# Two-wheeled robot car for classrooms

**Who needs it**
- School and hobby suppliers resell it to teach programming and simple electronics.
- Pupils steer it over a wireless network, rewire it and lift its boards off.

**Volume, cost and maker**
- 2,000 cars a year.
- Works cost aim: 80 euros with the computer, without cells.
- The maker is a small plastics and sheet-cutting shop. Its sheet stock is plain and solid, with nothing corrugated. Each assembly bench has one pair of hands.

**What it must do**
- Turn on the spot.
- Drive at 0.1 m/s or more on a level hard floor, and climb a 1 in 20 ramp.
- Last a 40-minute lesson on one set of cells, alkaline or rechargeable.
- Survive a wheel held still while the motors run from a 6 V bench supply: 0.078 N m at the wheel.
- Switch on and off without tools. When off, the wheels stay still even with a USB cable plugged in.
- Be ready for a later sensor that counts travel in steps of 15 mm or less.
- Let cells, controller and computer come off without tools.

**Limits**
- 280 mm long, 220 mm wide and 160 mm high, with all cables plugged in.
- 650 g with cells.
- Dry indoor use.

**What it must fit**
- Four AA cells, 14.3 x 50.3 mm, 6 V nominal.
- A single-board computer, 85 x 56 mm, with a 26-pin header; 5 V, up to 0.8 A. It talks to the controller through a stock 1.5 m USB cable.
- Controller and accessory boards on the Uno R3 pattern, 68.6 x 53.3 mm.
- Pin leads, 0.64 mm square at 2.54 mm pitch, for the motor connections.
- A full-length breadboard with dovetails at 43 mm pitch.

# The design

## 1. What the floor and the ramp ask of the wheels

I size the drive at the 650 g limit. With a rolling coefficient of 0.03 (assumed), level running takes 0.65 x 9.81 x 0.03 = 0.19 N. The ramp adds 0.65 x 9.81 / 20 = 0.32 N, so 0.51 N in all. On two 65 mm wheels that is 0.51 / 2 x 0.0325 = 0.0083 N m each.

The harshest load on the gears is the held wheel, 0.078 N m.

## 2. Two levels, because the boards do not fit between the wheels

The wheels stand 100 mm apart and are 25 mm wide, which leaves 75 mm between them. The computer is 85 mm long, and the plugs stand 30 mm out of their sockets. Cells, controller, computer and power strip in a row need a deck 232.5 mm long. On one level, the wheels and the gearboxes between them would push that row apart by 65 mm, to about 297 mm, and the limit is 280.

So the motors hang under a lower plate, and the electronics lie on a deck above the wheels. Spacers of 25 mm put the deck's underside at 72 mm, 7 mm above the tyres. The same spacer, turned downward, carries the caster.

The motor shield stacks on the controller, 16.4 mm higher. Beside it, it would add 53 mm to a car that is already about 250 mm long.

## 3. The third support and the balance

A ball caster runs 86 mm behind the axle. A plain skid is cheaper. But if a fifth of the weight rests on it, at a friction of 0.3 it drags with about 0.4 N. With the ramp that makes 0.9 N, against 0.74 N of rated drive.

The cells go behind the axle and the computer ahead: 92 g x 55.5 mm = 5,100 g mm against 49 g x 81.5 mm = 4,000 g mm. Motors, caster and the strip on its riser add to the rear, and the folded USB cable to the front. There is no nose skid.

## 4. Gearmotors that lie along the car

A size 130 motor is 42 mm long over its shaft. Two of them end to end across the car need 84 mm, and there are 75. So each lies lengthwise and drives a crown gear.

- **Ratio:** 8:32, 12:36, 16:32 and 16:32 teeth give 4 x 3 x 2 x 2 = 48:1. All spur stages share two axes 12 mm apart.
- **Torque:** at 0.32 A a wheel gets 0.012 N m, against the 0.0083 needed. The controller limits each motor to 0.45 A, or 0.025 N m.
- **Held wheel:** the output mesh carries 0.078 / 0.008 = 9.75 N over 2.3 mm of face. The root stress is 9.75 / (2.3 x 0.5 x 0.3) = 28 MPa, and acetal yields at about 60.
- **Bearings:** the output shaft runs in the shells. A 2 mm hardened axle through it reaches 3.7 mm into the wheel's hub, so plastic alone does not carry the overhang. Play of 0.15 mm over a 17.8 mm span lets the wheel lean by about 0.5 degrees.
- **Both sides:** one gearmotor is the other turned over, so one set of moulds serves both. This serves the cost aim.

Two T-shaped holders hang in slots of the plate and clamp each gearbox with two M3 x 30 screws. A keeper holds the nuts, so one hand presses the gearbox up and the other drives the screws.

## 5. Holding speed as the cells sag

A motor bridge of bipolar transistors loses 2 V, which wastes 2 V x 0.5 A = 1 W. This one has MOSFETs and loses about 0.1 V. The computer's supply needs more than the sagging pack gives, so a step-up converter holds 5.6 V. The controller pulses the bridge at 65%, which gives each motor 0.65 x 5.5 = 3.6 V and 45 rpm: 3.14 x 0.065 x 45 / 60 = 0.153 m/s unloaded. With rolling drag I expect 0.14 m/s on the level and 0.12 on the ramp.

A 5.2 V converter supplies the boards' logic and, through a feed lead, the computer; the USB cable carries only data to it. A supervisor cuts the motor supply when the pack is under 3.45 V. The converters and the supervisor are not in the model yet; they must be laid out on the controller.

A folded card slip between the last cell and its contact is the switch. A bought switch would cost more than a piece of card and add two solder joints.

## 6. Wiring that pupils can change

The motor leads and four jumpers plug into a strip of 100 holes over four separate rails. Its dovetails match the full-length breadboard. At 168 mm it overhangs the 110 mm deck by 24 mm on the right and 34 mm on the left. The dovetails face forward, where the cell holder's tabs leave only about 15 mm, so a breadboard does not fit on the deck itself. It goes over the cell holder, which is 15.5 mm high: a 15 mm riser and 0.5 mm of tape bring the strip level with the holder's top. The breadboard hooks into the dovetails and lies on the holder, with the paper left on its sticky back. The slip is 68.7 mm in front of the strip, at the last cell, so a breadboard 55 mm wide leaves it free.

The dovetails are open at top and bottom, because the breadboard has to come off to change cells. It lifts out of them and slides away sideways under the jumpers.

A disc with 16 slots turns with each wheel: 204 / 16 = 12.8 mm a step. No sensor is fitted.

## 7. Materials and processes

- **Plate, holders, keepers, discs, strip riser:** red acrylic, laser-cut, 3 mm (discs 2 mm, riser 10 mm and stood on edge). They are all flat profiles. A mould for a 174 x 110 mm plate would serve only 2,000 shots a year.
- **Deck:** 2 mm card, cut in one stroke of a steel-rule die. It weighs about 36 g (51 cm³ at 0.7); 3 mm acrylic would weigh 91 g.
- **Thirteen locating tabs:** card strips, laser-cut and folded into liners and flutes, since there is no corrugated stock. They stand 11.5 mm high.
- **Gearbox shells, rims, cell holder, strip body:** moulded ABS, with draft on the walls.
- **Gears and inner stub:** moulded acetal, which slides well on the steel pins and in the shells' bores, with grease.
- **Tyres:** natural rubber, pressed in a mould and stretched on.
- **Motor straps:** 1 mm silicone, laser-cut, stretched 4% over the motor's back onto lugs.
- **Rails, links and tags:** stamped from phosphor bronze (rails) and brass, then nickel-plated.
- **Slip:** card, laser-cut and folded once.
- **Strip backing:** double-sided foam tape, die-cut.
- **Controller and shield boards:** FR4, etched and soldered.
- **Bought:** motors, caster, spacers, dowels, screws, nuts, springs, rivets, cells, connectors, computer, memory card, wireless dongle, motor bridge chip and cables.

## 8. Cables

The motor leads run back under the plate, are tied to it, and rise behind the deck to the strip. The jumpers arch over the cells to the shield's screw terminals. The feed lead lies on the deck. The 1.5 m USB cable is folded, tied and laid on the shield.

## 9. Assembly and service

1. Press the pinion on each motor. Press stub, axle and output gear together with the second gear between them, mesh the other two gears from the side, and lower the cluster into the inner shell.
2. Close the outer shell with two screws, slide in the motor, stretch on the strap, and press on the disc.
3. Hang holders and keepers in the plate, and screw each gearmotor up from outside.
4. Fit spacers and caster, then push on the wheels.
5. Screw down the deck, then glue on tabs, riser and strip.
6. Lay in the riveted cell holder, the controller with its shield, and the computer. Plug in the leads.
7. Fit the outer cells under their lips, then the inner ones, then the slip.

For service, pull the plugs and lift the units from between their tabs.

## 10. Check against the brief

| Target | Verdict |
|---|---|
| 280 x 220 x 160 mm | Met as drawn: about 250 x 190 x 145 mm with cables |
| 650 g | 560 g, estimated from the parts with alkaline cells; rechargeables of about 30 g make it 560 + 4 x 7 = 588 g. To be weighed with the controller's circuits on |
| Steering over a wireless network | To be tested; the dongle is in the computer |
| Turn on the spot | Met: the wheels are driven separately. Scrub at a friction of 0.8 (assumed) takes 0.8 x 2.55 N x 6.25 mm x 32.5 / 50 = 8.3 N mm a wheel; with 3.1 for rolling that is 11.4, against 25 |
| 0.1 m/s and 1 in 20 ramp | To be tested; 0.14 and 0.12 m/s calculated |
| 40-minute lesson | Missed with alkaline cells at full drive. The MOSFET bridge saves only about 1 W of the 4.7 V x 1.6 A = 7.5 W that the pack would give with a bipolar one. Before release alkaline cells must be tested at the 6.5 W that remain, and if they still fall short the buyer must decide between rechargeables only and a larger pack. Rechargeables to be tested: 6.5 W / 4.7 V = 1.4 A, and 2 Ah / 1.4 A = 86 minutes |
| Held wheel, 0.078 N m | To be tested; 28 MPa at the worst tooth, against 60. The stalled motor also makes 6 V x 1 A = 6 W of heat: the buyer must say for how long, and the ABS shells be tested that long |
| Off without tools, still on USB | Slip: met. Motor cut-off with USB plugged in: to be tested |
| Travel steps of 15 mm | Met: 12.8 mm |
| Units off without tools | Met: plugs and jumpers pull out by hand, and the units only rest between their tabs |
| Given cells, computer, boards and pin leads | Met in size: 14.3 mm cells at 15 mm pitch, 0.64 mm pins in 1 mm holes, boards drawn to the given outlines; the computer's 5 V at 0.8 A is to be tested |
| Full-length breadboard | Met: the dovetails match, and riser and tape lift the strip 15 + 0.5 = 15.5 mm, the height of the cell holder; 68.7 mm is free up to the slip, for 55 |
| 80 euros | Not costed; parts and work must be priced before release. Shared gearbox moulds, lasered plate, card deck and slip serve it |

The model has the four AA cells, not a larger pack.

Weak spots that the buyer must know of:
- Putting the slip back takes a thumb to hold the cell away, so it is no emergency stop. If one is wanted, the supply lead needs a switch.
- Pressed onto its nose, the car stays there, for want of a skid.
- Turned upside down, it drops its boards; straps would hold them.
- Loose cables make up the top 30 mm of the height, and must be tied down to stay under 160.
- The card deck must stay dry, which suits the indoor use in the brief.

design.py (build123d, millimetres) builds the pieces and their assembly, and ends with product, the parts list, where each made piece names the folder of its shop programs. Its other words: bodies: what moves as one, the first standing still; joins: how the copies of a body hold; joints: a tree, each at 0 in the pose drawn; loose: taken away before the rest moves; couples: gears, screws, belts and cables; rolls: how it runs on the floor; cables: drawn only; order: each copy with the way it comes from, and how far; show: about six seconds of the product at work; slack: loose by nature, but captive; along: threaded on before the wire is fixed; yearly: how many are made in a year; spec: the ratings, loads, sizes and flows of such a product; drives: what moves each axis. Part 1 of 3:

FILE: design.py
"""A two-wheeled robot car with a card deck on an acrylic chassis.

x points forward (the computer's end), y to the left, z up; the origin is on the floor under the wheel axis.
"""
from functools import cache
from math import acos, asin, atan2, cos, degrees, hypot, pi, radians, sin, sqrt, tan

from build123d import *


DRAFT = 1  # degrees, on moulded walls
LEAN = tan(radians(DRAFT))
M3, M3_CLEAR, M3_WIDE, M3_CORE = 3, 3.2, 3.4, 2.5
LEAD_IN = 0.3  # chamfer at the mouths of bores
PITCH = 2.54  # of headers and of the power strip
PIN = 0.64  # square header pin
STAND = (Align.CENTER, Align.CENTER, Align.MIN)
HANG = (Align.CENTER, Align.CENTER, Align.MAX)

# Wheels: z is the axle, 0 the middle of the tyre, + outboard
WHEEL_D, TYRE_W, TRACK = 65, 25, 100
TYRE_WALL, TYRE_CROWN, TYRE_SHOULDER = 2.5, 0.8, 2
GROOVE_W, GROOVE_DEPTH, GROOVES, SIPES, SIPE_ANGLE = 1, 0.7, (-7, -2.4, 2.4, 7), 36, 14
LIP_R, LIP_Z, LIP_T, SEAT_R, BEAD_W = 26.75, 12.3, 1.8, 24.6, 2.6
BARREL_R, RIB_R, RIB_T = 22.9, 26, 1.2
SPOKES, SPOKE_T, SPOKE_HUB_Z, SPOKE_RIM_Z = 5, 2, 10, 7.6
SPOKE_ROOT_W, SPOKE_TIP_W, SPOKE_WALL, SPOKE_DEPTH, WINDOW_R, WINDOW_NOSE = 15.6, 6.6, 1.1, 5.5, 21.6, 4
DISH_R, DISH_Z, CAP_R = 9.2, 7.4, 4.5
HUB_D, HUB_GAP, LIP_RELIEF = 8.4, 0.9, 1.5  # the inner lip is chamfered to pass the motor screws' heads
TYRE_STRETCH = 0.8  # on the radius of the beads

# Gearbox, all of it: x forward from the output axis, z along that axis, + outboard
BOX_FRONT, BOX_REAR, BOX_H, BOX_W, BOX_WALL, BOX_CORNER = 11.2, -26.3, 23, 18.8, 1.4, 4.5
BOX_Y = 22.5
BOLT_X, BOLT_PITCH = -20.6, 17.5
CROSS_HOLES = [(BOLT_X, side * BOLT_PITCH / 2) for side in (-1, 1)]
SHELL_SCREWS, SHELL_SCREW_D, SHELL_SCREW_L, SHELL_SCREW_SINK = [(-23.2, 5.4), (-23.2, -5.4)], 1.7, 14, 1.5
PEGS, PEG_D, PEG_L = [(8.4, 8.6), (8.4, -8.6)], 1.6, 2.5
SLEEVE_END, SLEEVE_WALL = -37, 1.2
LUG_X, LUG_L, LUG_W, LUG_H = -32, 2.8, 4.4, 2
EAR_X, EAR_W, EAR_T, EAR_HOLE = 13.8, 5.2, 2.6, 2.8
NUB_D, NUB_H, JOURNAL_BOSS_D, JOURNAL_BOSS_H = 4, 1.6, 8, 0.4
SHAFT_D, SHAFT_FLATS, SHAFT_TIP, SHAFT_SHOULDER = 5.4, 3.7, 18.5, 10.3
SHAFT_DRAFT, SHAFT_VENT = 0.55, 1.3  # degrees on the flatted ends and core pins; the hole past the axle
PIN_D, PIN_L, PIN_FOOT, PIN_BOSS_Z, AXLE_L = 2, 18, -8.5, -5.5, 28  # an ISO 2338 dowel for the gears, a hardened one as the axle
HUB_END, SHAFT_END = BOX_Y + BOX_W / 2 + HUB_GAP - TRACK / 2, BOX_Y + SHAFT_TIP - TRACK / 2  # in the wheel's frame
RUN, JOURNAL_RUN, PIN_RUN, PIN_SEAT, SEAT = 0.2, 0.15, 0.1, 0.05, 0.1  # play on the diameter: round the motor, in the journals, on steel pins, in their seats and in pilots
END_PLAY, CROWN_PLAY = 0.2, 0.05  # along the pins; behind the crown gear's hub
CRUSH, CRUSH_RIB, TIGHT = 0.2, 0.25, 0.04  # interference across the ribs of a press fit, and their radius; that of a plain bore or socket

# Gears, greased: (teeth, profile shift), 4 x 3 x 2 x 2 = 48:1
MODULE, PRESSURE, BACKLASH = 0.5, 20, 0.05
MOTOR_PINION, CROWN_TEETH = (8, 0.4), 32
FAST_PINION, FAST_WHEEL = (12, 0.3), (36, -0.3)
SLOW_PINION, SLOW_WHEEL = (16, 0), (32, 0)
GEAR_X = -MODULE * (SLOW_PINION[0] + SLOW_WHEEL[0]) / 2
WHEEL_ADDENDUM = 1.1  # modules; with all play taken up, 0.2 on the centres, the spur stages keep a contact ratio of 1.2 or more
PINION_TIP_R, PINION_L, PINION_CAP, PINION_VENT, PINION_HUB_D, PINION_HUB_L = 2.6, 4.6, 0.8, 1, 4.6, 1.5
CROWN_IN, CROWN_OUT, CROWN_BACK, CROWN_ROOT, CROWN_TIP = 7.7, 8.9, -4, -2.8, -1.75
SECOND_Z, THIRD_Z, OUTPUT_Z = (-0.9, 1.1), (3.1, 4.7), (5.3, 7.6)  # faces of each wheel
FAST_PINION_TOP = SECOND_Z[1] + END_PLAY + LEAD_IN
GEAR_HUB_D, COLLAR_D, COLLAR_Z, STUB_Z = 4.4, 7.4, (6.7, BOX_W / 2 - BOX_WALL - END_PLAY), -4.5

# Size 130 motor and its strap
MOTOR_X, MOTOR_D, MOTOR_FLATS, CAN_L, CAN_WALL, CAP_L = -26.5, 20, 15, 20, 0.6, 5
MOTOR_BOSS_D, MOTOR_BOSS_L, MOTOR_SHAFT_D, MOTOR_SHAFT_FRONT, MOTOR_SHAFT_REAR = 6.15, 1.6, 2, 9.5, -32.5
REAR_BOSS_D, REAR_BOSS_L = 10, 2.3  # both bosses to the FA-130 outline
ROTOR_D, ROTOR_L, TAG_Y, TAG_Z, KNURL_TEETH = 12.6, 9, 6.4, -9.6, 10
STRAP_T, STRAP_W, STRAP_BEND, STRAP_WEB = 1, 10.8, 2, 3
STRAP_HOLE, STRAP_EYE, STRAP_WINDOW = REAR_BOSS_D + 0.4, (8.2, 3, 6.7), (LUG_L + 0.2, LUG_W + 0.4)
STRAP_STRETCH, STRAP_SINK = 0.8, 0.3  # each leg is stretched 4%: the band is drawn so far into the motor's cap, and the rest into the lug

# Chassis
AXLE_Z = WHEEL_D / 2
PLATE_Z, ACRYLIC = AXLE_Z + BOX_H / 2, 3
PLATE_FRONT, PLATE_REAR, PLATE_W, WAIST_W, TAIL_W = 69.5, -104.5, 110, 70, 80
NOSE_R, WING_X, SHOULDER_X, FLANK_X = 75, 41, -40.5, -76
T_SLOT_STEP, T_SLOT_IN, T_SLOT_OUT, T_SLOT_BAR = 19.5, 59.5, 69, 14
HOLDER_W, HOLDER_HEAD_W, HOLDER_HEAD_H, HOLDER_FOOT, SLOT_PLAY = 13, 18, 4, 5, 0.3
KEEPER_W, KEEPER_DROP, NUT_FLATS, NUT_H, NUT_PLAY = 11, 0.3, 5.5, 2.4, 0.2  # ISO 4032 nuts; the drop lets the keeper float in a thicker plate
KEEPER_Y = BOX_Y - BOX_W / 2 - 1.5 * ACRYLIC
SPARE_HOLDER_X = -49
DISC_D, DISC_T, DISC_SLOTS, DISC_SLOT, DISC_Z = 30, 2, 16, (4, 2.2), -17.5
SPACER_L, SPACER_FLATS, SPACER_THREAD = 25, 5, 9.5
CASTER_X, CASTER_PITCH, CASTER_BALL_D, CASTER_CUP_D, CASTER_FLANGE_T = -86, 40, 15, 30, 1
NOSE_CENTRE = PLATE_FRONT - NOSE_R
FRONT_POST = (NOSE_CENTRE + T_SLOT_IN * cos(radians(2 * T_SLOT_STEP)), T_SLOT_IN * sin(radians(2 * T_SLOT_STEP)))
REAR_POST = (-99, 32.5)
DECK_POSTS = [(x, side * y) for x, y in (FRONT_POST, REAR_POST) for side in (-1, 1)]
CASTER_POSTS = [(CASTER_X, side * CASTER_PITCH / 2) for side in (-1, 1)]

# Deck and tabs
DECK_Z, DECK_T = PLATE_Z + ACRYLIC + SPACER_L, 2
DECK_TOP = DECK_Z + DECK_T
DECK_REAR, DECK_FRONT, DECK_RIGHT, DECK_LEFT, DECK_CORNER = -115, 117.5, -65, 45, 11
DECK_OUTLINE = [(DECK_REAR, DECK_RIGHT), (DECK_FRONT, DECK_RIGHT, DECK_CORNER), (DECK_FRONT, DECK_LEFT, 2), (DECK_REAR, DECK_LEFT)]
SPARE_HOLE, SPARE_HOLE_D = (47, -37.8), 3
TAB_H, TAB_T, LINER_T = 11.5, 3.2, 0.4
FLUTE_STEP, FLUTE_BEND, FLUTE_END, FLUTE_CREST = 3, 0.4, 1.5, 0.15  # the last two place the corners that the bends round off
TAB_WAVES = {"short": 3, "middle": 5, "long": 7}  # in half waves
TABS = {  # one end of each tab's inner face, and the way it runs
    "short": [(-87.2, -23.6, -90), (119, -13.9, 180)],
    "middle": [(-12.8, -25, -90), (52, -46.3, 0), (53.2, -31.2, -90), (68.3, 39.3, 180)],
    "long": [(-89.8, -32.7, 0), (-12.3, -37.4, 0), (109.8, -35, 90)],
}
TABS["short"] += [(-23.8, 17.5, 90), (-22, 26.7, 180), (10, 31.8, 180)]  # at the holder's far corner and between the controller's sockets
TABS["middle"] += [(40.9, 10, 90)]  # in front of the controller

# Cell holder, for IEC LR6 cells: x across the cells, y along them
PACK_AT, PACK_W, PACK_L, PACK_H, PACK_WALL, PACK_FLOOR = (-55.5, -3), 63, 58, 15.5, 1.4, 1.2
PACK_CORNER, PACK_SIDE_H, PACK_NOTCH, PACK_WINDOW = 7, 10.5, 13, (3, 7)
PACK_HOLE_X, PACK_HOLE_D = 26, 2.5  # spare fixing holes
CELL_D, CELL_L, CELL_PITCH = 14.3, 50.3, 15
CELL_Z = PACK_FLOOR + CELL_D / 2
CELL_XS = [(k - 1.5) * CELL_PITCH for k in range(4)]
CELL_LIP, CELL_PLAY = 2.1, 0.2  # the side walls' lips reach so far over the outer cells, which the inner ones then lock in
DIVIDER_T, DIVIDER_H, DIVIDER_LOW, DIVIDER_END, FIN_DEPTH = 0.9, 4.2, 2.8, 10, 1.3
CONTACT_T, CONTACT_W, TAG_L, TAG_TIP, CORE_HOLE = 0.3, 9, 5.3, 7.1, 1.8
TAG_OUTLINE = [(-CONTACT_W / 2, -CONTACT_W / 2, 4), (2, -CONTACT_W / 2, 4), (TAG_TIP, -1.6, 1), (TAG_TIP, 1.6, 1), (2, CONTACT_W / 2, 4), (-CONTACT_W / 2, CONTACT_W / 2, 4)]
LINK_OUTLINE = [(x * (CELL_PITCH + CONTACT_W) / 2, y * CONTACT_W / 2, 4) for x, y in ((-1, -1), (1, -1), (1, 1), (-1, 1))]
EYELET_HOLE, EYELET_RING, TAG_HOLE = 3.1, (6.2, 7.4, 0.3), 1.4
PLUS_ENDS = (-1, 1, -1, 1)  # the wall that each cell's positive pole faces
PLUS_CONTACTS = [(end, cell) for cell, end in enumerate(PLUS_ENDS)]
SPRING_CONTACTS = [(-end, cell) for end, cell in PLUS_CONTACTS if cell != 1]  # the second cell's spring is held by its tail, under the first cell's eyelet
EYELET_D, EYELET_BORE, EYELET_HEAD, EYELET_ROLL, EYELET_T, SPRING_ROLL = 3, 2.2, 6.9, 5.4, 0.5, 4.4
SPRING_WIRE, SPRING_COILS, SPRING_FREE = 0.6, 2.75, 7  # 1.4 N/mm, 4.5 N on the cell
SPRING_BASE_R, SPRING_TIP_R, SPRING_EYE_R = 4.2, 2.6, (EYELET_HOLE + SPRING_WIRE) / 2  # to the wire's middle; the tip bears within the 7 mm flat of an LR6 cell
SPRING_L = PACK_L - 2 * PACK_WALL - 2 * CONTACT_T - EYELET_T - CELL_L + 0.15  # on a link, as fitted, drawn 0.15 into the cell
SUPPLY_D, GRIP_AT, GRIP_L, GRIP_DEPTH, GRIP_WALL, GRIP_GAP = 3.5, (CELL_PITCH, PACK_L / 2 + 2.2, 3.8), 5, 4.2, 1.4, 3  # the supply lead and its clip
SLIP_T, SLIP_W, SLIP_DROP, SLIP_FLAP, SLIP_BEND = 0.3, 8, 10.5, 5, 0.4  # the card slip is the switch

# Power strip: x along it
STRIP_AT, STRIP_L, STRIP_W, STRIP_H, STRIP_ROOF, BACKING_T = (-111.5, -5), 168, 11.5, 7.5, 1.3, 0.5
STRIP_GROUPS, GROUP_HOLES, STRIP_HOLE, STRIP_MOUTH = 5, 5, 1, 1.9
NOTCH_PITCH, NOTCH_W, NOTCH_DEPTH = 43, 4, 1.5
RISER_L, RISER_W, RISER_H, RISER_FOOT, RISER_BEAM = DECK_LEFT - DECK_RIGHT, 10, 15, 14, 5  # with the backing it is as high as the cell holder, on which a breadboard lies
BACKING_OUTLINE = [(x * (STRIP_L - 1) / 2, y * (STRIP_W - 1) / 2, 0.5) for x, y in ((-1, -1), (1, -1), (1, 1), (-1, 1))]
CHANNEL_W, RAIL_T, RAIL_BEND, RAIL_FOOT, RAIL_SLIT, RAIL_SLIT_DEPTH = 1.8, 0.2, 0.4, 1.55, 0.6, 5.1  # a pin opens the fingers to 1.5, where the channel is 1.67 wide
RAIL_GAP, RAIL_MOUTH, RAIL_FLARE = 0.3, 0.7, 0.6  # the fingers' throat, which presses a pin with 0.8 N, and their lead-in
RAIL_FINGERS = STRIP_GROUPS * (GROUP_HOLES + 1) - 1
RAIL_L, RAIL_H, RAIL_X = RAIL_FINGERS * PITCH - RAIL_SLIT, STRIP_H - STRIP_ROOF - 0.1, (RAIL_FINGERS / 2 + 1) * PITCH
LEAD_PLUG_L, LEAD_PIN_L = 14, 6

# Controller and shield, on the Arduino Uno R3 outline and header pattern
BOARD_AT, BOARD_T, BOARD_L, BOARD_W = (-12.7, 31.5), 1.6, 68.58, 53.34
BOARD_OUTLINE = [(0, 0), (66.04, 0), (66.04, 2.54), (BOARD_L, 5.08), (BOARD_L, 37.85), (66.04, 40.39), (66.04, BOARD_W), (0, BOARD_W)]
BOARD_HOLES, BOARD_CORNER, PIN_HOLE = [(13.97, 2.54), (15.24, 50.8), (66.04, 7.62), (66.04, 35.56)], 1, 1
HEADERS = {"power": (8, 27.94, 2.54), "analogue": (6, 50.8, 2.54), "low": (8, 45.72, 50.8), "high": (10, 18.8, 50.8)}  # ways, first pin
SOCKET_H, SOCKET_DEPTH, TAIL_L, STACK_PIN_L, STACK_RISE = 8.5, 4.2, 1.6, 10.5, 16.4
TERMINAL_AT, TERMINAL_WAYS, TERMINAL_PITCH, TERMINAL_DEPTH, TERMINAL_H, TERMINAL_WIRE_Z = (6.3, 3.3), 6, 3.81, 7.2, 8.5, 2.6
TERMINAL_SCREW_D, TERMINAL_SCREW_H, TERMINAL_SCREW_Z, TERMINAL_THREAD = 2.8, 1.6, 6.1, (2, 2)  # the head, its seat, and M2 x 2
BRIDGE_AT, BRIDGE_SIZE, BRIDGE_SPAN, BRIDGE_PITCH, BRIDGE_SLUG = (38.8, 19.4), (5, 4.4, 1.1), 6.4, 0.65, (3, 2.4, 0.3)  # HTSSOP-16
USB_B_AT, USB_B_SIZE, USB_B_PLUG = (1.8, 38.1), (16.2, 12, 11), (8, 7.3, 9)  # USB 2.0 type B
USB_B_PINS, USB_B_LEGS = [(8.7 - x, 36.85 + y) for x, y in ((0, 0), (0, 2.5), (2, 2.5), (2, 0))], [(4, 32.08), (4, 44.12)]
FEED_PINS, FEED_PIN_HOLE = [(6.25, 27.3), (6.25, 25.3)], 0.75  # JST PH, 2 ways: the computer's supply
FEED_AT, FEED_SIZE, FEED_PLUG, FEED_KEY, FEED_FLANGE = (3.8, 26.3), (7.6, 5.9, 4.8), (4.7, 3.4, 5), (1.2, 0.7), (5.8, 4.4, 1.8)
USB_B_PIN_HOLE, USB_B_LEG_HOLE, JACK_PIN_HOLE, HOLE_PLAY = 0.92, 2.33, 1.6, 0.25
JACK_PINS = [(11.6, 8.6), (5.6, 8.6), (8.6, 3.9)]
JACK_AT, JACK_SIZE, JACK_AXIS_Z, BARREL = (5.2, 8.6), (14, 9, 11), 6.5, (5.5, 2.1, 9.5)  # 5.5 x 2.1 barrel

# Computer: x from the card end to the USB end, y from the HDMI edge
PI_AT, PI_L, PI_W, PI_HOLES, PI_HOLE_D = (109.5, -46), 85, 56, [(25.5, 18), (80, 43.5)], 2.9
PI_USB_AT, PI_USB_SIZE, PI_USB_PORTS = (83, 30.6), (17.2, 13.3, 15.5), (3.6, 12)
USB_A_PLUG = (12, 4.5, 9)  # USB 2.0 type A: width, height, depth in the socket
CARD, CARD_Y, CARD_Z, CARD_OUT = (32, 24, 2.1), 30, -3, 17  # SD card
CARD_HOLDER_L, CARD_HOLDER_H, PI_TAIL_X, PI_TAIL_L = 19, 3.8, 82, 1.4
PI_TILT = degrees(atan2(CARD_HOLDER_H - PI_TAIL_L, PI_TAIL_X - CARD_HOLDER_L))  # it lies on its card holder and its sockets' pegs
RIBBONS, GPIO = [(12.5, 28), (58, 11.5)], [(2.5 + i * PITCH, 51.6 + j * PITCH) for i in range(13) for j in range(2)]
GPIO_5V, GPIO_GROUND, GPIO_BASE, GPIO_PIN_L = GPIO[1], GPIO[5], 2.5, 6  # header pins 2 and 6
REGULATOR, REGULATORS, TANTALUMS = (6.5, 3.5, 1.7), [(20.5, 44), (21.5, 7)], [(27, 10), (27, 45.5), (71.5, 42.4)]
PI_RING_D, PI_PADS = 6, [(5.5, 30.7), (15.5, 41.5), (53.5, 21.4)]
DONGLE_L, DONGLE_W, DONGLE_T = 18, (15.5, 18.5), 7
PLUG_NECK, PLUG_GRIP, PLUG_RELIEF = 1, 20, 9
PLUG_L = PLUG_NECK + PLUG_GRIP + PLUG_RELIEF


def both_sides(half):
    """The closed outline of which `half` lies above the x axis."""
    return half + [(x, -y, *radius) for x, y, *radius in reversed(half) if y]


def flatted(diameter, flats):
    """A round with two flats."""
    with BuildSketch() as sketch:
        Circle(diameter / 2)
        Rectangle(2 * diameter, flats, mode=Mode.INTERSECT)
    return sketch.sketch


def rounded(corners):
    """A face through corners (x, y) or (x, y, radius)."""
    with BuildSketch() as sketch:
        Polygon(*[corner[:2] for corner in corners], align=None)
        for x, y, radius in [corner for corner in corners if len(corner) == 3]:
            fillet(sketch.vertices().sort_by_distance((x, y, 0))[0], radius)
    return sketch.sketch


def polar(radius, angle):
    return radius * cos(angle), radius * sin(angle)


def involute(angle):
    return tan(angle) - angle


def half_tooth(gear, radius):
    """Half the angle that a tooth spans at that radius; flanks are radial under the base circle."""
    teeth, shift = gear
    alpha = radians(PRESSURE)
    thick = MODULE * (pi / 2 + 2 * shift * tan(alpha)) - BACKLASH
    return thick / (MODULE * teeth) + involute(alpha) - involute(acos(min(1, MODULE * teeth / 2 * cos(alpha) / radius)))


def spur(gear, turn=0, tip=None):
    """Outline of an involute spur gear; the first tooth stands `turn` pitches from +x."""
    teeth, shift = gear
    pitch_r = MODULE * teeth / 2
    root, tip = pitch_r - MODULE * (1.25 - shift), tip or pitch_r + MODULE * (1 + shift)
    foot = max(root, pitch_r * cos(radians(PRESSURE)))
    edges = []
    for k in range(teeth):
        middle = 2 * pi * (k + turn) / teeth
        left, right = [[polar(r, middle + side * half_tooth(gear, r)) for r in (root, foot, (foot + tip) / 2, tip)] for side in (-1, 1)]
        edges += [Edge.make_three_point_arc(*flank[1:]) for flank in (left, right)]
        edges += [Edge.make_line(*flank[:2]) for flank in (left, right) if foot > root]
        edges += [Edge.make_line(left[-1], right[-1]), Edge.make_line(right[0], polar(root, middle + 2 * pi / teeth - half_tooth(gear, root)))]
    return Face(Wire(edges))


def spur_wheel(gear, turn=0):
    """The larger gear of a stage, with its long teeth."""
    teeth, shift = gear
    return spur(gear, turn, MODULE * (teeth / 2 + shift + WHEEL_ADDENDUM))


def layer(sketch, z0, z1, **how):
    """Extrudes a sketch between two heights of the part being built."""
    extrude(Plane.XY.offset(z0) * sketch, amount=abs(z1 - z0), dir=(0, 0, z1 - z0), **how)


def post(diameter, z0, z1, at=((0, 0),), mode=Mode.ADD):
    """Upright cylinders between two heights of the part being built."""
    with Locations(*[(x, y, z0) for x, y in at]):
        Cylinder(diameter / 2, z1 - z0, align=STAND, mode=mode)


def bore(diameter, z0, z1, at=((0, 0),)):
    post(diameter, z0, z1, at, Mode.SUBTRACT)


def cored(diameter, z0, z1, at=((0, 0),)):
    """Moulded holes that have their diameter at z1 and widen toward z0."""
    with Locations(*[(x, y, z0) for x, y in at]):
        Cone(diameter / 2 + (z1 - z0) * tan(radians(SHAFT_DRAFT)), diameter / 2, z1 - z0, align=STAND, mode=Mode.SUBTRACT)


def lead_in(diameter, z, way, at=((0, 0),)):
    """Chamfers the mouths, at height z, of bores that run up (way 1) or down (-1) from there."""
    with Locations(*[Location((x, y, z), (90 - 90 * way, 0, 0)) for x, y in at]):
        Cone(diameter / 2 + LEAD_IN, diameter / 2 - LEAD_IN, 2 * LEAD_IN, align=STAND, mode=Mode.SUBTRACT)


def blocks(size, z, at, mode=Mode.ADD):
    """Boxes of one size that stand at height z in the part being built."""
    with Locations(*[(x, y, z) for x, y in at]):
        Box(*size, align=STAND, mode=mode)


# ---------------------------------------------------------------- chassis
@cache
def make_plate():
    waist, edge, notch = WAIST_W / 2, PLATE_W / 2, (HOLDER_W + SLOT_PLAY) / 2
    inner, outer = BOX_Y - (BOX_W + ACRYLIC) / 2, BOX_Y + (BOX_W + ACRYLIC) / 2
    with BuildPart() as plate:
        with BuildSketch():
            Polygon(*both_sides([
                (PLATE_FRONT + 1, edge), (WING_X, edge), (WING_X, 46), (35, 40), (35, 37.5), (32.5, waist),
                (SHOULDER_X + 4.5, waist), (SHOULDER_X, waist + 4.5), (SHOULDER_X, edge), (FLANK_X, edge), (PLATE_REAR, TAIL_W / 2)]), align=None)
            with BuildSketch(mode=Mode.INTERSECT):
                with Locations((NOSE_CENTRE, 0)):
                    Circle(NOSE_R)
                with Locations((PLATE_REAR, 0)):
                    Rectangle(-PLATE_REAR + WING_X - 10, PLATE_W, align=(Align.MIN, Align.CENTER))
        extrude(amount=ACRYLIC)
        with BuildSketch():  # slots for holders, discs and accessories
            with Locations(*[(x, side * y) for x in (BOLT_X, SPARE_HOLDER_X) for y in (inner, outer) for side in (-1, 1)]):
                Rectangle(2 * notch, ACRYLIC + SLOT_PLAY)
            with Locations(*[(BOLT_X, side * KEEPER_Y) for side in (-1, 1)]):  # for the nut keepers; no plate lies over a nut
                Rectangle(KEEPER_W + SLOT_PLAY, ACRYLIC + SLOT_PLAY)
            with Locations(*[(0, side * (BOX_Y + DISC_Z + DISC_T / 2)) for side in (-1, 1)]):
                RectangleRounded(24, 6, 2)
            with Locations((NOSE_CENTRE, 0)), PolarLocations(0, 5, -2 * T_SLOT_STEP, 5 * T_SLOT_STEP):
                with Locations(((T_SLOT_IN + T_SLOT_OUT) / 2, 0)):
                    SlotCenterToCenter(T_SLOT_OUT - T_SLOT_IN - 0.01, M3_CLEAR)
                with Locations((T_SLOT_OUT + 0.5, 0)):
                    SlotOverall(T_SLOT_BAR, M3_CLEAR, rotation=90)
            for x, y, length, angle in ((18.5, 20.5, 23, 46), (47.5, 14.5, 13, -42), (-68.5, 14.5, 13, 45)):
                for side in (-1, 1):
                    with Locations((x, side * y)):
                        SlotOverall(length, M3_CLEAR, rotation=side * angle)
            with Locations((25, 0)):
                SlotOverall(23, M3_CLEAR)
            with Locations((45, 0)):
                Circle(4)
            with Locations((-34, 0)):
                Rectangle(6, 8)
            spare = [(-18.5, 0), (-42, 0), (REAR_POST[0], 0)] + [(x, side * y) for x, y in ((-76, 29), (CASTER_X, 8), (REAR_POST[0], 14)) for side in (-1, 1)]
            with Locations(*DECK_POSTS[2:], *CASTER_POSTS, *spare):
                Circle(M3_CLEAR / 2)
        extrude(amount=ACRYLIC, mode=Mode.SUBTRACT)
    return plate.part


def tee(width, head):
    """Outline of what hangs by its head in a slot of the plate; the origin lies between the motor screws."""
    with BuildSketch() as outline:
        with Locations((0, head)):
            Rectangle(width, head + BOLT_PITCH / 2 + HOLDER_FOOT, align=(Align.CENTER, Align.MAX))
            Rectangle(HOLDER_HEAD_W, HOLDER_HEAD_H, align=(Align.CENTER, Align.MIN))
        rows = outline.vertices().group_by(Axis.Y)
        fillet(rows[0] + rows[-1], 2)
    return outline.sketch


@cache
def make_motor_holder():  # the outer one's front edge meets the gearbox's nub, which lines up the holes
    with BuildPart() as holder:
        with BuildSketch():
            add(tee(HOLDER_W, BOX_H / 2 + ACRYLIC))
            with GridLocations(0, BOLT_PITCH, 1, 2):
                Circle(M3_WIDE / 2, mode=Mode.SUBTRACT)
        extrude(amount=ACRYLIC)
    return holder.part


@cache
def make_nut_keeper():  # carries both nuts of a gearmotor and stops them turning
    with BuildPart() as keeper:
        with BuildSketch():
            add(tee(KEEPER_W, BOX_H / 2 + ACRYLIC + KEEPER_DROP))
            with GridLocations(0, BOLT_PITCH, 1, 2):
                RegularPolygon((NUT_FLATS + NUT_PLAY) / 2, 6, major_radius=False, mode=Mode.SUBTRACT)
        extrude(amount=ACRYLIC)
    return keeper.part


@cache
def make_slotted_disc():
    depth, width = DISC_SLOT
    with BuildPart() as disc:
        with BuildSketch():
            Circle(DISC_D / 2)
            with PolarLocations(DISC_D / 2, DISC_SLOTS):
                Rectangle(2 * depth, width, mode=Mode.SUBTRACT)
            add(hub_section(-DISC_Z - DISC_T / 2), mode=Mode.SUBTRACT)
        extrude(amount=DISC_T)
    return disc.part


@cache
def make_spacer():
    with BuildPart() as spacer:
        with BuildSketch():
            RegularPolygon(SPACER_FLATS / 2, 6, major_radius=False)
        extrude(amount=SPACER_L)
        bore(M3_CORE, 0, SPACER_L)
        bore(M3, 0, SPACER_THREAD)
        bore(M3, SPACER_L - SPACER_THREAD, SPACER_L)
    return spacer.part


@cache
def make_caster_housing():  # origin at the ball's centre
    top, cup, ball = PLATE_Z - SPACER_L - CASTER_BALL_D / 2, CASTER_CUP_D / 2, CASTER_BALL_D / 2
    ears = [(0, side * CASTER_PITCH / 2) for side in (-1, 1)]
    with BuildPart() as housing:
        with BuildSketch(Plane.XY.offset(top)) as flange:
            Polygon((cup + 5, 0), (0, CASTER_PITCH / 2 + 7.5), (-cup - 5, 0), (0, -CASTER_PITCH / 2 - 7.5), align=None)
            fillet(flange.vertices().filter_by_position(Axis.X, -1, 1), 4)
            fillet(flange.vertices().filter_by_position(Axis.Y, -1, 1), cup)
        extrude(amount=-CASTER_FLANGE_T)
        with BuildSketch(Plane.XZ) as cup_section:
            Polygon((0, -3), (ball + 1.5, -3), (ball + 2.5, 2), (cup - 2, 4), (cup - 1, top), (ball + 2, top), (ball, top + 1.5), (0, top + 1.5), align=None)
            fillet(cup_section.vertices().filter_by_position(Axis.X, ball + 1, cup - 1.5).filter_by_position(Axis.Y, -4, 5), 1.2)
        revolve(axis=Axis.Z)
        Sphere(ball + 0.03, mode=Mode.SUBTRACT)
        bore(M3_WIDE, 0, top, ears)
    return housing.part


@cache
def make_caster_ball():
    with BuildPart() as ball:
        Sphere(CASTER_BALL_D / 2)
    return ball.part


# ---------------------------------------------------------------- gearmotor
def cradle(diameter, flats, x0, x1):
    """Half the motor's section from x0 to x1, with draft on both ends."""
    with BuildPart() as part:
        extrude(Plane.YZ.offset(x0) * flatted(diameter, flats), amount=x1 - x0)
        with BuildSketch(), Locations(((x0 + x1) / 2, 0)):
            Rectangle(x1 - x0, 2 * diameter)
        extrude(amount=flats, taper=DRAFT, mode=Mode.INTERSECT)
    return part.part


def motor_room(rear):
    return cradle(MOTOR_D + RUN, MOTOR_FLATS + RUN, rear, MOTOR_X + 0.15)


def gear_room():
    """The room for the gears, between the peg blocks in front and the screw blocks behind."""
    front, side, rear = BOX_FRONT - BOX_WALL, BOX_H / 2 - BOX_WALL, BOX_REAR + BOX_WALL
    with BuildPart() as room:
        with BuildSketch() as outline:
            Polygon(*both_sides([(front, 4), (3.7, side), (-18, side), (-18, 7.6), (-21.8, 2.9), (rear, 2.9)]), align=None)
            fillet(outline.vertices(), 0.7)
        extrude(amount=BOX_W / 2 - BOX_WALL)
        draft(room.faces().filter_by(Plane.XY, reverse=True), Plane.XY, DRAFT)
        fillet(room.edges().group_by(Axis.Z)[-1], 0.4)
    return room.part


@cache
def shell():
    """What both gearbox shells share: z = 0 is their joint face, +z their outside."""
    half, sleeve_top = BOX_W / 2, (MOTOR_FLATS + RUN) / 2 + SLEEVE_WALL
    with BuildPart() as part:
        with BuildSketch() as outline:
            with Locations((BOX_REAR, 0)):
                Rectangle(BOX_FRONT - BOX_REAR, BOX_H, align=(Align.MIN, Align.CENTER))
            fillet(outline.vertices().group_by(Axis.X)[-1], BOX_CORNER)
        extrude(amount=half, taper=DRAFT)
        fillet(part.edges().group_by(Axis.Z)[-1].filter_by_position(Axis.X, BOX_REAR + 1, BOX_FRONT), 0.7)
        add(cradle(MOTOR_D + RUN + 2 * SLEEVE_WALL, 2 * sleeve_top, SLEEVE_END, BOX_REAR + 1))
        add(motor_room(SLEEVE_END - 1), mode=Mode.SUBTRACT)
        add(gear_room(), mode=Mode.SUBTRACT)
        with Locations((BOX_REAR - 1, 0, 0)):
            Cylinder((MOTOR_BOSS_D + JOURNAL_RUN) / 2, MOTOR_BOSS_L + 1, rotation=(0, 90, 0), align=STAND, mode=Mode.SUBTRACT)
        blocks((LUG_L, LUG_W, LUG_H), sleeve_top, [(LUG_X, 0)])
        post(JOURNAL_BOSS_D, half, half + JOURNAL_BOSS_H)
        bore(SHAFT_D + JOURNAL_RUN, 0, half + JOURNAL_BOSS_H)
        lead_in(SHAFT_D + JOURNAL_RUN, half - BOX_WALL, 1)
        cored(M3_CLEAR, 0, half, CROSS_HOLES)
    return part.part


@cache
def make_outer_shell():
    half = BOX_W / 2
    with BuildPart() as part:
        add(shell())
        post(NUB_D, half, half + NUB_H, [(GEAR_X, 0)])
        bore(PIN_D + PIN_SEAT, 0, PIN_FOOT + PIN_L + 2 * END_PLAY, [(GEAR_X, 0)])
        lead_in(PIN_D + PIN_SEAT, half - BOX_WALL, 1, [(GEAR_X, 0)])
        lead_in(M3_CLEAR - 0.1, half, -1, CROSS_HOLES)
        bore(0.8 * SHELL_SCREW_D, 0, half, SHELL_SCREWS)
        post(PEG_D - PIN_RUN, -PEG_L, 0, PEGS)
        chamfer(part.edges().group_by(Axis.Z)[0], 0.3)
    return part.part


@cache
def make_inner_shell():
    half = BOX_W / 2
    with BuildPart() as part:
        add(shell())
        post(GEAR_HUB_D + 0.4, -PIN_BOSS_Z, half - BOX_WALL, [(GEAR_X, 0)])
        bore(PIN_D + PIN_SEAT, 0, -PIN_FOOT, [(GEAR_X, 0)])  # the gear pin stands on this hole's floor, shut in by the other shell
        lead_in(PIN_D + PIN_SEAT, -PIN_BOSS_Z, 1, [(GEAR_X, 0)])
        cored(SHELL_SCREW_D + 0.2, 0, half, SHELL_SCREWS)
        bore(2 * SHELL_SCREW_D + 0.1, half - SHELL_SCREW_SINK, half, SHELL_SCREWS)
        bore(PEG_D, 0, PEG_L + 0.5, PEGS)
        with BuildSketch() as ear:
            with Locations((BOX_FRONT - 0.5, 0)):
                Rectangle(EAR_X + EAR_W / 2 - BOX_FRONT + 0.5, EAR_W, align=(Align.MIN, Align.CENTER))
            fillet(ear.vertices().group_by(Axis.X)[-1], 1)
        extrude(amount=EAR_T)
        bore(EAR_HOLE, 0, EAR_T, [(EAR_X, 0)])
    return part.part


@cache
def make_motor_pinion():  # z = 0 where the teeth begin; it is pressed on until its cap meets the shaft's tip
    with BuildPart() as pinion:
        layer(spur(MOTOR_PINION, tip=PINION_TIP_R), 0, PINION_L + PINION_CAP)
        post(PINION_HUB_D, -PINION_HUB_L, 0)  # a plain hub, which starts it straight and keeps it from splitting
        bore(MOTOR_SHAFT_D - TIGHT, -PINION_HUB_L, PINION_L)
        bore(PINION_VENT, PINION_L, PINION_L + PINION_CAP)
        lead_in(MOTOR_SHAFT_D, -PINION_HUB_L, 1)
    return pinion.part


def crown_tooth():
    """A face-gear tooth: at each radius, the rack tooth that rolls on the motor pinion there."""
    ratio, base = CROWN_TEETH / MOTOR_PINION[0], MODULE * MOTOR_PINION[0] / 2 * cos(radians(PRESSURE))
    with BuildPart() as tooth:
        for radius in (CROWN_IN, CROWN_OUT):
            rolling = radius / ratio
            half = pi * radius / CROWN_TEETH - rolling * half_tooth(MOTOR_PINION, rolling) - 1.5 * BACKLASH
            slope = tan(acos(base / rolling))
            with BuildSketch(Plane.YZ.offset(radius)):
                Polygon(*[(side * (half - slope * (z + rolling)), z) for side, z in ((-1, CROWN_ROOT), (1, CROWN_ROOT), (1, CROWN_TIP), (-1, CROWN_TIP))], align=None)
        loft()
    return tooth.part


@cache
def make_crown_gear():
    tooth, tip = crown_tooth(), MODULE * (FAST_PINION[0] / 2 + FAST_PINION[1] + 1)
    with BuildPart() as gear:
        post(2 * CROWN_OUT + 0.2, CROWN_BACK, CROWN_ROOT)
        with PolarLocations(0, CROWN_TEETH, 180 / CROWN_TEETH):
            add(tooth)
        layer(spur(FAST_PINION, 0.5), CROWN_ROOT, FAST_PINION_TOP)
        with BuildSketch(Plane.XZ):  # the teeth are chamfered where the second gear comes down into mesh
            Polygon((tip - LEAD_IN, FAST_PINION_TOP), (tip + LEAD_IN, FAST_PINION_TOP - 2 * LEAD_IN), (tip + LEAD_IN, FAST_PINION_TOP), align=None)
        revolve(axis=Axis.Z, mode=Mode.SUBTRACT)
        post(GEAR_HUB_D, PIN_BOSS_Z + CROWN_PLAY, CROWN_BACK)
        bore(PIN_D + PIN_RUN, PIN_BOSS_Z, THIRD_Z[0])
        lead_in(PIN_D + PIN_RUN, PIN_BOSS_Z + CROWN_PLAY, 1)
    return gear.part


@cache
def make_second_gear():
    with BuildPart() as gear:
        layer(spur_wheel(FAST_WHEEL), *SECOND_Z)
        layer(spur(SLOW_PINION), SECOND_Z[1], OUTPUT_Z[0] - END_PLAY)
        with Locations((0, 0, SECOND_Z[0])):
            Cone(GEAR_HUB_D / 2 - 0.1, GEAR_HUB_D / 2, SECOND_Z[0] - STUB_Z - END_PLAY, align=HANG)
        bore(PIN_D + PIN_RUN, STUB_Z, OUTPUT_Z[0])
        lead_in(PIN_D + PIN_RUN, STUB_Z + END_PLAY, 1)
    return gear.part


@cache
def make_third_gear():
    top = BOX_W / 2 - BOX_WALL - END_PLAY
    with BuildPart() as gear:
        layer(spur_wheel(SLOW_WHEEL, 0.5), *THIRD_Z)
        layer(spur(SLOW_PINION, 0.5), THIRD_Z[1], top)
        post(GEAR_HUB_D, FAST_PINION_TOP + END_PLAY, THIRD_Z[0])
        bore(PIN_D + PIN_RUN, 0, top)
        lead_in(PIN_D + PIN_RUN, FAST_PINION_TOP + END_PLAY, 1)
    return gear.part


def shaft_taper(z):
    return 2 * (z - SHAFT_SHOULDER) * tan(radians(SHAFT_DRAFT))


def shaft_section(z, play=0):
    """The flatted end of the output shaft at that height, with play round it."""
    return flatted(SHAFT_D - shaft_taper(z) + play, SHAFT_FLATS - shaft_taper(z) + play)


def hub_section(z):
    """A hole for the flatted end: clear all round, with four ribs that the flats crush."""
    with BuildSketch() as hole:
        add(shaft_section(z, SEAT))
        with GridLocations(SHAFT_D / 2, SHAFT_FLATS - shaft_taper(z) - CRUSH + 2 * CRUSH_RIB, 2, 2):
            Circle(CRUSH_RIB, mode=Mode.SUBTRACT)
    return hole.sketch


def axle_section():
    """A tight hole for the axle, with three ribs that it crushes."""
    with BuildSketch() as hole:
        Circle((PIN_D - TIGHT) / 2)
        with PolarLocations((PIN_D - CRUSH) / 2 + CRUSH_RIB, 3):
            Circle(CRUSH_RIB, mode=Mode.SUBTRACT)
    return hole.sketch


def axle_seat(mouth):
    """Cuts the axle's seat, its lead-in and the vent above it in the shaft end being built."""
    layer(axle_section(), 0, AXLE_L / 2, mode=Mode.SUBTRACT)
    lead_in(PIN_D, mouth, 1)
    cored(SHAFT_VENT, AXLE_L / 2, SHAFT_TIP)


@cache
def shaft_end():
    """Thrust collar, journal and flatted end of the output shaft."""
    with BuildPart() as end:
        post(COLLAR_D, *COLLAR_Z)
        post(SHAFT_D, COLLAR_Z[1], SHAFT_SHOULDER)
        loft([Plane.XY.offset(z) * shaft_section(z) for z in (SHAFT_SHOULDER, SHAFT_TIP)])
        chamfer(end.edges().group_by(Axis.Z)[-1], 0.3)
    return end.part


@cache
def make_output_gear():
    with BuildPart() as gear:
        add(shaft_end())
        layer(spur_wheel(SLOW_WHEEL), *OUTPUT_Z)
        axle_seat(OUTPUT_Z[0])
    return gear.part


@cache
def make_inner_stub():
    with BuildPart() as stub:
        add(shaft_end())
        with Locations((0, 0, -STUB_Z)):
            Cone(SHAFT_D / 2 - 0.2, SHAFT_D / 2, COLLAR_Z[0] + STUB_Z, align=STAND)
        axle_seat(-STUB_Z)
    return stub.part


@cache
def make_dowel(length):
    with BuildPart() as dowel:
        post(PIN_D, 0, length)
        chamfer(dowel.edges().filter_by(GeomType.CIRCLE), 0.2)
    return dowel.part


@cache
def make_motor_can():  # shaft along +z from the front face
    with BuildPart() as can:
        layer(flatted(MOTOR_D, MOTOR_FLATS), -CAN_L, 0)
        fillet(can.edges().group_by(Axis.Z)[-1], 0.8)
        post(MOTOR_BOSS_D, 0, MOTOR_BOSS_L)
        layer(flatted(MOTOR_D - 2 * CAN_WALL, MOTOR_FLATS - 2 * CAN_WALL), -CAN_L, -1, mode=Mode.SUBTRACT)
        with BuildSketch(Plane.XY.offset(-3)):  # two ferrite magnets
            Circle(MOTOR_D / 2 - CAN_WALL / 2)
            Rectangle(MOTOR_D, 11, mode=Mode.INTERSECT)
            Circle(ROTOR_D / 2 + 0.4, mode=Mode.SUBTRACT)
        extrude(amount=-12)
        bore(MOTOR_SHAFT_D + 0.04, -1, MOTOR_BOSS_L)
        with GridLocations(MOTOR_D, 0, 2, 1):  # the magnets' stops, and the tabs that are bent into the cap's notches
            with Locations((0, 0, -2.6)):
                Box(0.8, 2.6, 1.6, align=STAND, mode=Mode.SUBTRACT)
            with Locations((0, 0, -CAN_L)), GridLocations(0, 3, 1, 2):
                Box(3, 0.8, 2.2, align=STAND, mode=Mode.SUBTRACT)
    return can.part


@cache
def make_motor_cap():
    back = -CAN_L - CAP_L
    with BuildPart() as cap:
        layer(flatted(MOTOR_D, MOTOR_FLATS), back, -CAN_L)
        fillet(cap.edges().group_by(Axis.Z)[0], 1)
        post(REAR_BOSS_D, back - REAR_BOSS_L, back)
        blocks((1.6, 3.4, 2.6), -CAN_L - 2.6, [(-MOTOR_D / 2, 0), (MOTOR_D / 2, 0)], Mode.SUBTRACT)
        layer(flatted(MOTOR_D - 3, MOTOR_FLATS - 3), back + 1.2, -CAN_L, mode=Mode.SUBTRACT)
        blocks((0.3, MOTOR_FLATS - 2, 1.6), back + 2, [(-2.2, 0), (2.2, 0)])  # brushes
        blocks((1.6, -TAG_Z - 4, 0.4), back + 2.5, [(side * TAG_Y, (TAG_Z - 6) / 2) for side in (-1, 1)])  # solder tags
        bore(MOTOR_SHAFT_D + 0.04, back - REAR_BOSS_L, back + 2)
    return cap.part


@cache
def make_motor_rotor():
    with BuildPart() as rotor:
        post(MOTOR_SHAFT_D, MOTOR_SHAFT_REAR, MOTOR_SHAFT_FRONT)
        chamfer(rotor.edges().group_by(Axis.Z)[-1], LEAD_IN)
        with BuildSketch(Plane.XY.offset(MOTOR_SHAFT_FRONT - 1)):  # straight knurl, behind a plain pilot
            Polygon(*[polar((MOTOR_SHAFT_D - TIGHT + CRUSH * (-1) ** k) / 2, k * pi / KNURL_TEETH) for k in range(2 * KNURL_TEETH)], align=None)
        extrude(amount=1 - PINION_L)
        with BuildSketch(Plane.XY.offset(-4.5)):  # three poles
            Circle(ROTOR_D / 2)
            with PolarLocations(ROTOR_D / 2, 3):
                Rectangle(7, 1.6, mode=Mode.SUBTRACT)
        extrude(amount=-ROTOR_L)
        with Locations((0, 0, -2.5)), PolarLocations(3.2, 3, 60):  # windings
            Box(3.4, 4.4, ROTOR_L + 4, align=HANG)
        post(4, -CAN_L - CAP_L + 1.3, -ROTOR_L - 4.5)  # commutator
        post(3.4, -4.5, -1.1)
    return rotor.part


def strap_sizes():
    """Half the gap between the strap's legs, where its back lies, where its windows end and where its legs end."""
    hook = LUG_X + LUG_L / 2 - STRAP_STRETCH + STRAP_SINK
    return (MOTOR_FLATS + RUN) / 2 + SLEEVE_WALL, MOTOR_X - CAN_L - CAP_L + STRAP_SINK, hook, hook + STRAP_WEB + 0.1


@cache
def make_motor_strap():
    half, back, hook, end = strap_sizes()
    eye, eye_flat, eye_foot = STRAP_EYE
    with BuildPart() as strap:
        with BuildSketch(Plane.XZ):
            for grow, mode in ((STRAP_T, Mode.ADD), (0, Mode.SUBTRACT)):
                with Locations((back - grow, 0)):
                    RectangleRounded(-2 * back, 2 * (half + grow), STRAP_BEND + grow, align=(Align.MIN, Align.CENTER), mode=mode)
            with Locations((end, 0)):
                Rectangle(-2 * back, 4 * half, align=(Align.MIN, Align.CENTER), mode=Mode.SUBTRACT)
        extrude(amount=STRAP_W / 2, both=True)
        with BuildSketch(Plane.YZ.offset(back)):  # wider round the motor's bearing boss
            Polygon(*both_sides([(eye, eye_flat), (STRAP_W / 2, eye_foot), (-STRAP_W / 2, eye_foot), (-eye, eye_flat)]), align=None)
        extrude(amount=-STRAP_T)
        with Locations(Plane.YZ.offset(back)):
            Hole(STRAP_HOLE / 2)
        with Locations((hook, 0, 0)):
            Box(*STRAP_WINDOW, 4 * half, align=(Align.MAX, Align.CENTER, Align.CENTER), mode=Mode.SUBTRACT)
    return strap.part


# ---------------------------------------------------------------- wheel
def between_spokes(inset, radius):
    """The five gaps between spokes that are narrowed by inset on each side, out to that radius."""
    half = (SPOKE_ROOT_W + (SPOKE_TIP_W - SPOKE_ROOT_W) * radius / WINDOW_R) / 2
    with BuildSketch() as gaps:
        Circle(radius)
        with PolarLocations(0, SPOKES, 90):
            Polygon(*both_sides([(radius, half - inset), (0, SPOKE_ROOT_W / 2 - inset)]), align=None, mode=Mode.SUBTRACT)
        fillet(gaps.vertices().filter_by(lambda v: hypot(v.X, v.Y) < radius - 1), WINDOW_NOSE + inset)
    return gaps.sketch

@cache
def make_rim():
    lip, bead = LIP_Z - LIP_T, LIP_Z - LIP_T - BEAD_W
    spoke_back, hub_back = SPOKE_RIM_Z - SPOKE_T, DISH_Z - 2
    outside = [(SEAT_R, bead - RIB_T - 0.1), (RIB_R, bead - RIB_T), (RIB_R, bead - 0.1), (SEAT_R, bead), (SEAT_R, lip), (LIP_R, lip + 0.1), (LIP_R, LIP_Z)]
    with BuildPart() as rim:
        with BuildSketch(Plane.XZ) as section:
            Polygon(
                (0, SPOKE_HUB_Z), (CAP_R - 0.3, SPOKE_HUB_Z - 0.2), (CAP_R, DISH_Z), (DISH_R - 1.4, DISH_Z), (DISH_R, SPOKE_HUB_Z),
                (BARREL_R, SPOKE_RIM_Z), (BARREL_R + 0.3, LIP_Z - 0.8), (BARREL_R + 1.3, LIP_Z - 0.8), (BARREL_R + 1.6, LIP_Z),
                *reversed(outside), *[(r, -z) for r, z in outside],
                (BARREL_R + 0.4 + LIP_RELIEF, -LIP_Z), (BARREL_R + 0.4, LIP_RELIEF - LIP_Z), (BARREL_R, spoke_back), (DISH_R + 1.6, SPOKE_HUB_Z - SPOKE_T - 0.9), (DISH_R, hub_back),
                (HUB_D / 2 + (hub_back - HUB_END) * LEAN, hub_back), (HUB_D / 2, HUB_END), (0, HUB_END), align=None)
            face = section.vertices().filter_by_position(Axis.Y, DISH_Z - 0.1, SPOKE_HUB_Z + 0.1)
            fillet(face.filter_by_position(Axis.X, 1, DISH_R + 0.1), 0.9)
            fillet(section.vertices().filter_by_position(Axis.X, LIP_R - 0.1, LIP_R + 0.1).filter_by(lambda v: abs(v.Y) > LIP_Z - 0.1), 0.8)
        revolve(axis=Axis.Z)
        with BuildSketch() as windows:
            add(between_spokes(0, WINDOW_R))
            fillet(windows.vertices().filter_by(lambda v: hypot(v.X, v.Y) > WINDOW_R - 0.1), 0.8)
        extrude(amount=LIP_Z, mode=Mode.SUBTRACT)
        behind = Plane((0, 0, SPOKE_RIM_Z - 0.4), x_dir=(-1, 0, 0), z_dir=(0, 0, -1))
        with BuildSketch(behind):  # the spokes' side walls
            add(between_spokes(SPOKE_WALL + 0.05, BARREL_R + 0.8))
            add(between_spokes(0.05, BARREL_R + 2), mode=Mode.SUBTRACT)
        extrude(amount=SPOKE_DEPTH, taper=0.6 * DRAFT)
        with BuildSketch(behind), PolarLocations(HUB_D / 2 - 0.5, SPOKES, -90):  # ribs from them to the hub
            Rectangle(DISH_R - 1.3, SPOKE_WALL, align=(Align.MIN, Align.CENTER))
        extrude(amount=SPOKE_DEPTH, taper=0.6 * DRAFT)
        loft([Plane.XY.offset(z) * hub_section(z - SHAFT_END + SHAFT_TIP) for z in (HUB_END, SHAFT_END)], mode=Mode.SUBTRACT)
        loft([Plane.XY.offset(HUB_END + z) * shaft_section(SHAFT_SHOULDER, 0.9 - 2 * z) for z in (0, 0.6)], mode=Mode.SUBTRACT)  # lead-in
        with Locations((0, 0, SHAFT_END)):
            Cone(1.6, 1.3, DISH_Z - SHAFT_END, align=STAND, mode=Mode.SUBTRACT)
    return rim.part


def tread_r(z):
    """Radius of the crowned tread."""
    return WHEEL_D / 2 - TYRE_CROWN * (z / (TYRE_W / 2 - TYRE_SHOULDER)) ** 2


@cache
def make_tyre():
    side, lip, bead = TYRE_W / 2, LIP_Z - LIP_T, LIP_Z - LIP_T - BEAD_W
    inside, seat = side - TYRE_WALL - 0.3, SEAT_R - TYRE_STRETCH
    with BuildPart() as tyre:
        with BuildSketch(Plane.XZ) as section:
            with BuildLine():
                ThreePointArc((tread_r(side), -side), (WHEEL_D / 2, 0), (tread_r(side), side))
                ThreePointArc((tread_r(inside) - TYRE_WALL, -inside), (WHEEL_D / 2 - TYRE_WALL, 0), (tread_r(inside) - TYRE_WALL, inside))
                for way in (-1, 1):
                    Polyline(*[(r, way * z) for r, z in (
                        (tread_r(side), side), (LIP_R + 1.5, side), (LIP_R + 0.05, side - 0.6), (LIP_R + 0.05, lip), (seat, lip), (seat, bead),
                        (RIB_R + 0.3, bead), (RIB_R + 2, inside), (tread_r(inside) - TYRE_WALL, inside))])
            make_face()
            fillet(section.vertices().group_by(Axis.X)[-1], TYRE_SHOULDER)
            with Locations(*[(tread_r(z), z) for z in GROOVES]):
                Rectangle(2 * GROOVE_DEPTH, GROOVE_W, mode=Mode.SUBTRACT)
        revolve(axis=Axis.Z)
        middle = (GROOVES[2] + side) / 2
        slope = degrees(atan2(tread_r(GROOVES[2]) - tread_r(side), side - GROOVES[2]))
        for way in (-1, 1):  # slanted sipes from the inner grooves over the shoulders
            with PolarLocations(tread_r(middle), SIPES, way * 90 / SIPES), Locations(Location((0, 0, way * middle), (way * SIPE_ANGLE, -way * slope, 0))):
                Box(2 * GROOVE_DEPTH + 0.4, GROOVE_W, side - GROOVES[2] + 0.6, mode=Mode.SUBTRACT)
    return tyre.part


# ---------------------------------------------------------------- deck and tabs
@cache
def make_deck():
    with BuildPart() as deck:
        layer(rounded(DECK_OUTLINE), 0, DECK_T)
        bore(M3_CLEAR, 0, DECK_T, DECK_POSTS)
        bore(SPARE_HOLE_D, 0, DECK_T, [SPARE_HOLE])
    return deck.part


def tab_corners(size):
    """Corners of the middle line of a tab: along one face, back in waves, and along the other face."""
    length, mid = TAB_WAVES[size] * FLUTE_STEP, TAB_T / 2
    face, crest = mid - LINER_T / 2, mid - LINER_T - FLUTE_CREST
    waves = [(k * FLUTE_STEP, mid - crest * (-1) ** k) for k in range(1, TAB_WAVES[size])]
    return [(length, mid - face), (-FLUTE_END, mid - face), *waves, (length + FLUTE_END, mid + face), (0, mid + face)]


@cache
def make_tab(size):  # a scrap of corrugated board on end; the shop stocks only plain card, so liners and core are folded from one strip
    with BuildPart() as tab:
        with BuildSketch():
            with BuildLine():
                web = FilletPolyline(*tab_corners(size), radius=FLUTE_BEND + LINER_T / 2)
            trace(web, LINER_T)
        extrude(amount=TAB_H, dir=(0, 0, 1))
    return tab.part


# ---------------------------------------------------------------- cell holder
def cell_room():
    """The inside of the holder; its end walls have their stated thickness at the cells' axes."""
    with BuildPart() as room:
        with BuildSketch(Plane.XY.offset(PACK_FLOOR)):
            Rectangle(3 * CELL_PITCH + CELL_D, PACK_L - 2 * PACK_WALL - 0.6 * CELL_D * LEAN)
        extrude(amount=PACK_H, taper=-0.6 * DRAFT)
    return room.part


def lip_length():
    return PACK_L / 2 - PACK_WALL - PACK_NOTCH / 2


@cache
def under_lips():
    """The room under the four lips, which runs down through windows in the floor."""
    radius, axis = CELL_D / 2 + CELL_PLAY, CELL_XS[-1]
    reach = CELL_D / 2 - CELL_LIP - 0.1
    top = CELL_Z + sqrt(radius ** 2 - reach ** 2)
    with BuildPart() as room:
        with BuildSketch(Plane.XZ):
            with BuildLine():
                Polyline((axis + reach, top), (axis + reach - top * LEAN, 0), (axis + radius + CELL_Z * LEAN, 0), (axis + radius, CELL_Z))
                RadiusArc((axis + radius, CELL_Z), (axis + reach, top), -radius)
            make_face()
            mirror(about=Plane.YZ)
        extrude(amount=PACK_L / 2, both=True)
        with BuildSketch(), GridLocations(0, PACK_NOTCH + lip_length(), 1, 2):
            Rectangle(2 * PACK_W, lip_length() + 0.4)
        extrude(amount=PACK_H, taper=0.6 * DRAFT, mode=Mode.INTERSECT)
    return room.part


@cache
def dividers():
    """Walls between the cells: low in the middle, and stopping short of the end walls, where links cross."""
    end = PACK_L / 2 - PACK_WALL - 2
    with BuildPart() as walls:
        with BuildSketch(Plane.XZ), Locations(*[(x + CELL_PITCH / 2, PACK_FLOOR) for x in CELL_XS[:3]]):
            Trapezoid(DIVIDER_T + 2 * DIVIDER_H * LEAN, DIVIDER_H, 90 - DRAFT, align=(Align.CENTER, Align.MIN))
            Trapezoid(2.6, DIVIDER_LOW - 0.2, 75, align=(Align.CENTER, Align.MIN))
        extrude(amount=end, both=True)
        with BuildSketch(Plane.YZ.offset(-PACK_W / 2)), Locations((0, PACK_FLOOR)):
            Polygon((0, 0), (end, 0), (end - 1, DIVIDER_H), (end - DIVIDER_END, DIVIDER_H), (PACK_NOTCH / 2, DIVIDER_LOW), (0, DIVIDER_LOW), align=None)
            mirror(about=Plane.YZ)
        extrude(amount=PACK_W, mode=Mode.INTERSECT)
    return walls.part
